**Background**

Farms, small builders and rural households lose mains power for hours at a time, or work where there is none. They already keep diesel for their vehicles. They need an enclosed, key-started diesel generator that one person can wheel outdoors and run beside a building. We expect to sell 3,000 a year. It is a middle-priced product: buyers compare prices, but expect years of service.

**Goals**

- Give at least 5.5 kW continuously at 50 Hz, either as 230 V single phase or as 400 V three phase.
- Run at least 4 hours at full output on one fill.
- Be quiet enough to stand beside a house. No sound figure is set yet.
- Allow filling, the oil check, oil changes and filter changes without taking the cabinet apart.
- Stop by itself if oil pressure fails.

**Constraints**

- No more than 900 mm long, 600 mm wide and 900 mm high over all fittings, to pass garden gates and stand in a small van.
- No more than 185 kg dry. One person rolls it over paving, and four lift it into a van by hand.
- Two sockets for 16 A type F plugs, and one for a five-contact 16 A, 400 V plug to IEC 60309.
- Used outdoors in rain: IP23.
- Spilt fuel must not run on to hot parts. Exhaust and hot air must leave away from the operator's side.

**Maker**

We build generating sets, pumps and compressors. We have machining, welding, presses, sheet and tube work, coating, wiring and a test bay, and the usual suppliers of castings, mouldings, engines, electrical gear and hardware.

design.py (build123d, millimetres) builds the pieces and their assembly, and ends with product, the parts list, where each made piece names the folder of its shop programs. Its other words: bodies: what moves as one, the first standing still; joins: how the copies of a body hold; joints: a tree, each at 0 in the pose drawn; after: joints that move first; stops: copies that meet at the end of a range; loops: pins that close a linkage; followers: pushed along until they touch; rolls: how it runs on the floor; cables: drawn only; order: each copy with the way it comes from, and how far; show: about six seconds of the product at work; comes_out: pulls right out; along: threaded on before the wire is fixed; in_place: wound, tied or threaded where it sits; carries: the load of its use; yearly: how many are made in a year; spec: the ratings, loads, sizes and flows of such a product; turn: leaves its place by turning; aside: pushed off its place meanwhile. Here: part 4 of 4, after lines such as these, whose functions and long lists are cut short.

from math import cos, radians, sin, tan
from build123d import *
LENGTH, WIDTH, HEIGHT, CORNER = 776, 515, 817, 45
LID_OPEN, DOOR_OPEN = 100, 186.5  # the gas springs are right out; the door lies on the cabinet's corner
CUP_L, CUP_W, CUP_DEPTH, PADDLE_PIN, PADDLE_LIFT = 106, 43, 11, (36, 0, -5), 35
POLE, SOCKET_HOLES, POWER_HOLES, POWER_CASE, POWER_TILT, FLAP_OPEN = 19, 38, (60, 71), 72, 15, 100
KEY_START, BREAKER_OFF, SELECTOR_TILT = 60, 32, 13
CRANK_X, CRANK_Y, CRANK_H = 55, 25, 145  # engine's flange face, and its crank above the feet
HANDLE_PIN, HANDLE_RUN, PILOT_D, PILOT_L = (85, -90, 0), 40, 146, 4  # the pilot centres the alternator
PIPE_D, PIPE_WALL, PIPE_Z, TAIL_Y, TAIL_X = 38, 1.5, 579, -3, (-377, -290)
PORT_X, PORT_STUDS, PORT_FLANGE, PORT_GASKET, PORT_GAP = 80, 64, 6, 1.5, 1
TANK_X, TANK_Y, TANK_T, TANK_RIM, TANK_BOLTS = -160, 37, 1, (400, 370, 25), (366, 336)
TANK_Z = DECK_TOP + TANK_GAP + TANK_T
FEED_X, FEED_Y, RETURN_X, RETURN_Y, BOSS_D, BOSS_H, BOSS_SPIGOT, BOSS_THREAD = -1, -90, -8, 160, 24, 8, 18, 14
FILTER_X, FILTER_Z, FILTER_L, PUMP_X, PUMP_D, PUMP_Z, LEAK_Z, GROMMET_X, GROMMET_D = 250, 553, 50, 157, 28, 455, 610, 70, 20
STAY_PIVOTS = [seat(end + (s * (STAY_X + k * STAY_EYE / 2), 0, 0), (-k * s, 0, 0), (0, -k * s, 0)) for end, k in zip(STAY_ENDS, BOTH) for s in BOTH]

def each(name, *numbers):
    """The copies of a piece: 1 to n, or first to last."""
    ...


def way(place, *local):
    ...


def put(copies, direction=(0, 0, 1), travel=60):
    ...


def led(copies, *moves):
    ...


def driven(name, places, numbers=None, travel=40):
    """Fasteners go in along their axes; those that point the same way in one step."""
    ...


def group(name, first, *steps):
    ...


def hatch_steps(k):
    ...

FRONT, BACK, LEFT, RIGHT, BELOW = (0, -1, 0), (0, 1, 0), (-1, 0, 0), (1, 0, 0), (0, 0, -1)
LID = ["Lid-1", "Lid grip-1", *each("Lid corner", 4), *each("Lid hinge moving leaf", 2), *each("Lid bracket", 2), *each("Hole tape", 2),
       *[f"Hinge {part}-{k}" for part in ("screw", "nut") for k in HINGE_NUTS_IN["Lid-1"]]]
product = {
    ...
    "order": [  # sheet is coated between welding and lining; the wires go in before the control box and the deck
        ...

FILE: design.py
        group("deck", "Deck-1", put(each("Deck bracket", 2)), put(each("Deck nut", 4), BELOW), put("Lid seal-1, Grommet-1, Tank gasket-1"),
              put("@tank", travel=150), put(each("Tank screw", 4)), put("Fuel cock-1, Cock lever-1", BELOW), put("Return elbow-1"), *hatch_steps(4)),
        put("@deck", travel=150), put(each("Deck screw", 12)), put("Strainer-1", travel=100), put(each("Cap gasket", 2)), put("Fuel cap-1, Fuel gauge-1", travel=130),
        {"put": ["Feed hose-1", "Return hose-1"], "in_place": "threaded"},  # with the deck's hatch off; the clips wait on the hoses and are slid home with pliers
        {"put": each("Hose clip", 2) + each("Hose clip", 5, 6), "in_place": "opened"},
        *[put(f"Stay sleeve-{k}, Stay slider-{k}") for k in (1, 2)], *driven("Stay screw", STAY_PIVOTS[:2]),
        *[led(f"Stay nut-{k}", way(p, 0, 0, -10), (0, 0, 60)) for k, p in enumerate(STAY_PIVOTS[:2], 1)],
        group("lid", "Lid-1", put(each("Lid corner", 4), BELOW), put("Lid bracket-1", RIGHT), put("Lid bracket-2", LEFT), put("Lid grip-1", BACK),
              put(each("Hinge nut", 3, 4) + each("Hinge nut", 7, 8), FRONT), put(each("Hole tape", 2), BACK)),
        put("@lid", travel=80), *[put(f"Lid hinge fixed leaf-{k}, Lid hinge moving leaf-{k}", BACK) for k in (1, 2)], put(each("Hinge screw", 8), BACK),

        *[step | {"aside": dict.fromkeys(LID, [0, 0, 300])}  # the lid is swung open for these
          for k, p in enumerate(STAY_PIVOTS[2:], 3) for step in (led(f"Stay screw-{k}", way(p, 0, 0, 25), (0, 0, 60)), led(f"Stay nut-{k}", way(p, 0, 0, -8), (0, -60, 0)))],
    ],
    "show": [
        {"move": {"roll": 200}, "seconds": 1},
        {"move": {"lid": LID_OPEN, "paddle": PADDLE_LIFT}, "seconds": 1},
        {"move": {"door": 110}, "seconds": 1},
        {"move": {"speed handle": HANDLE_RUN, "key": KEY_START}, "seconds": 0.5},
        {"light": True, "seconds": 0.3},
        {"move": {"key": KEY_START / 2, "crank": 180}, "seconds": 0.3},
        {"move": {"crank": 1620, "power flap": FLAP_OPEN, "flap 1": FLAP_OPEN, "flap 2": FLAP_OPEN}, "seconds": 2.5, "steady": True},
    ],
    "carries": [{"on": ["Tank bottom-1"], "newtons": 120}],
    "spec": {"size": [LENGTH, WIDTH, HEIGHT], "grams": 153000, "ip": 23,  # the size leaves out hinges and screw heads
             "volts": 230, "watts": 6500,  # given out, not taken in; 400 V between phases, and 12 V for starting
             "loads": [{"on": "Grip-1", "newtons": 430, "way": [0, 0, 1]}, {"on": "Power socket-1", "newtons": 150, "way": list(BACK)}],
             "flows": [{"of": "diesel", "bar": 0.05, "in": [TANK_X, TANK_Y, TANK_Z - 40], "out": [PUMP_X + PUMP_D / 2, FEED_Y, PUMP_Z], "open": {"fuel cock": 0}, "shut": {"fuel cock": 90}, "bore": 4},
                       {"of": "exhaust gas", "bar": 0.1, "in": [PORT_X + 10, CRANK_Y, PIPE_Z], "out": [TAIL_X[0] + 5, TAIL_Y, PIPE_Z], "bore": 8}]},  # thirty such holes in the baffle
}
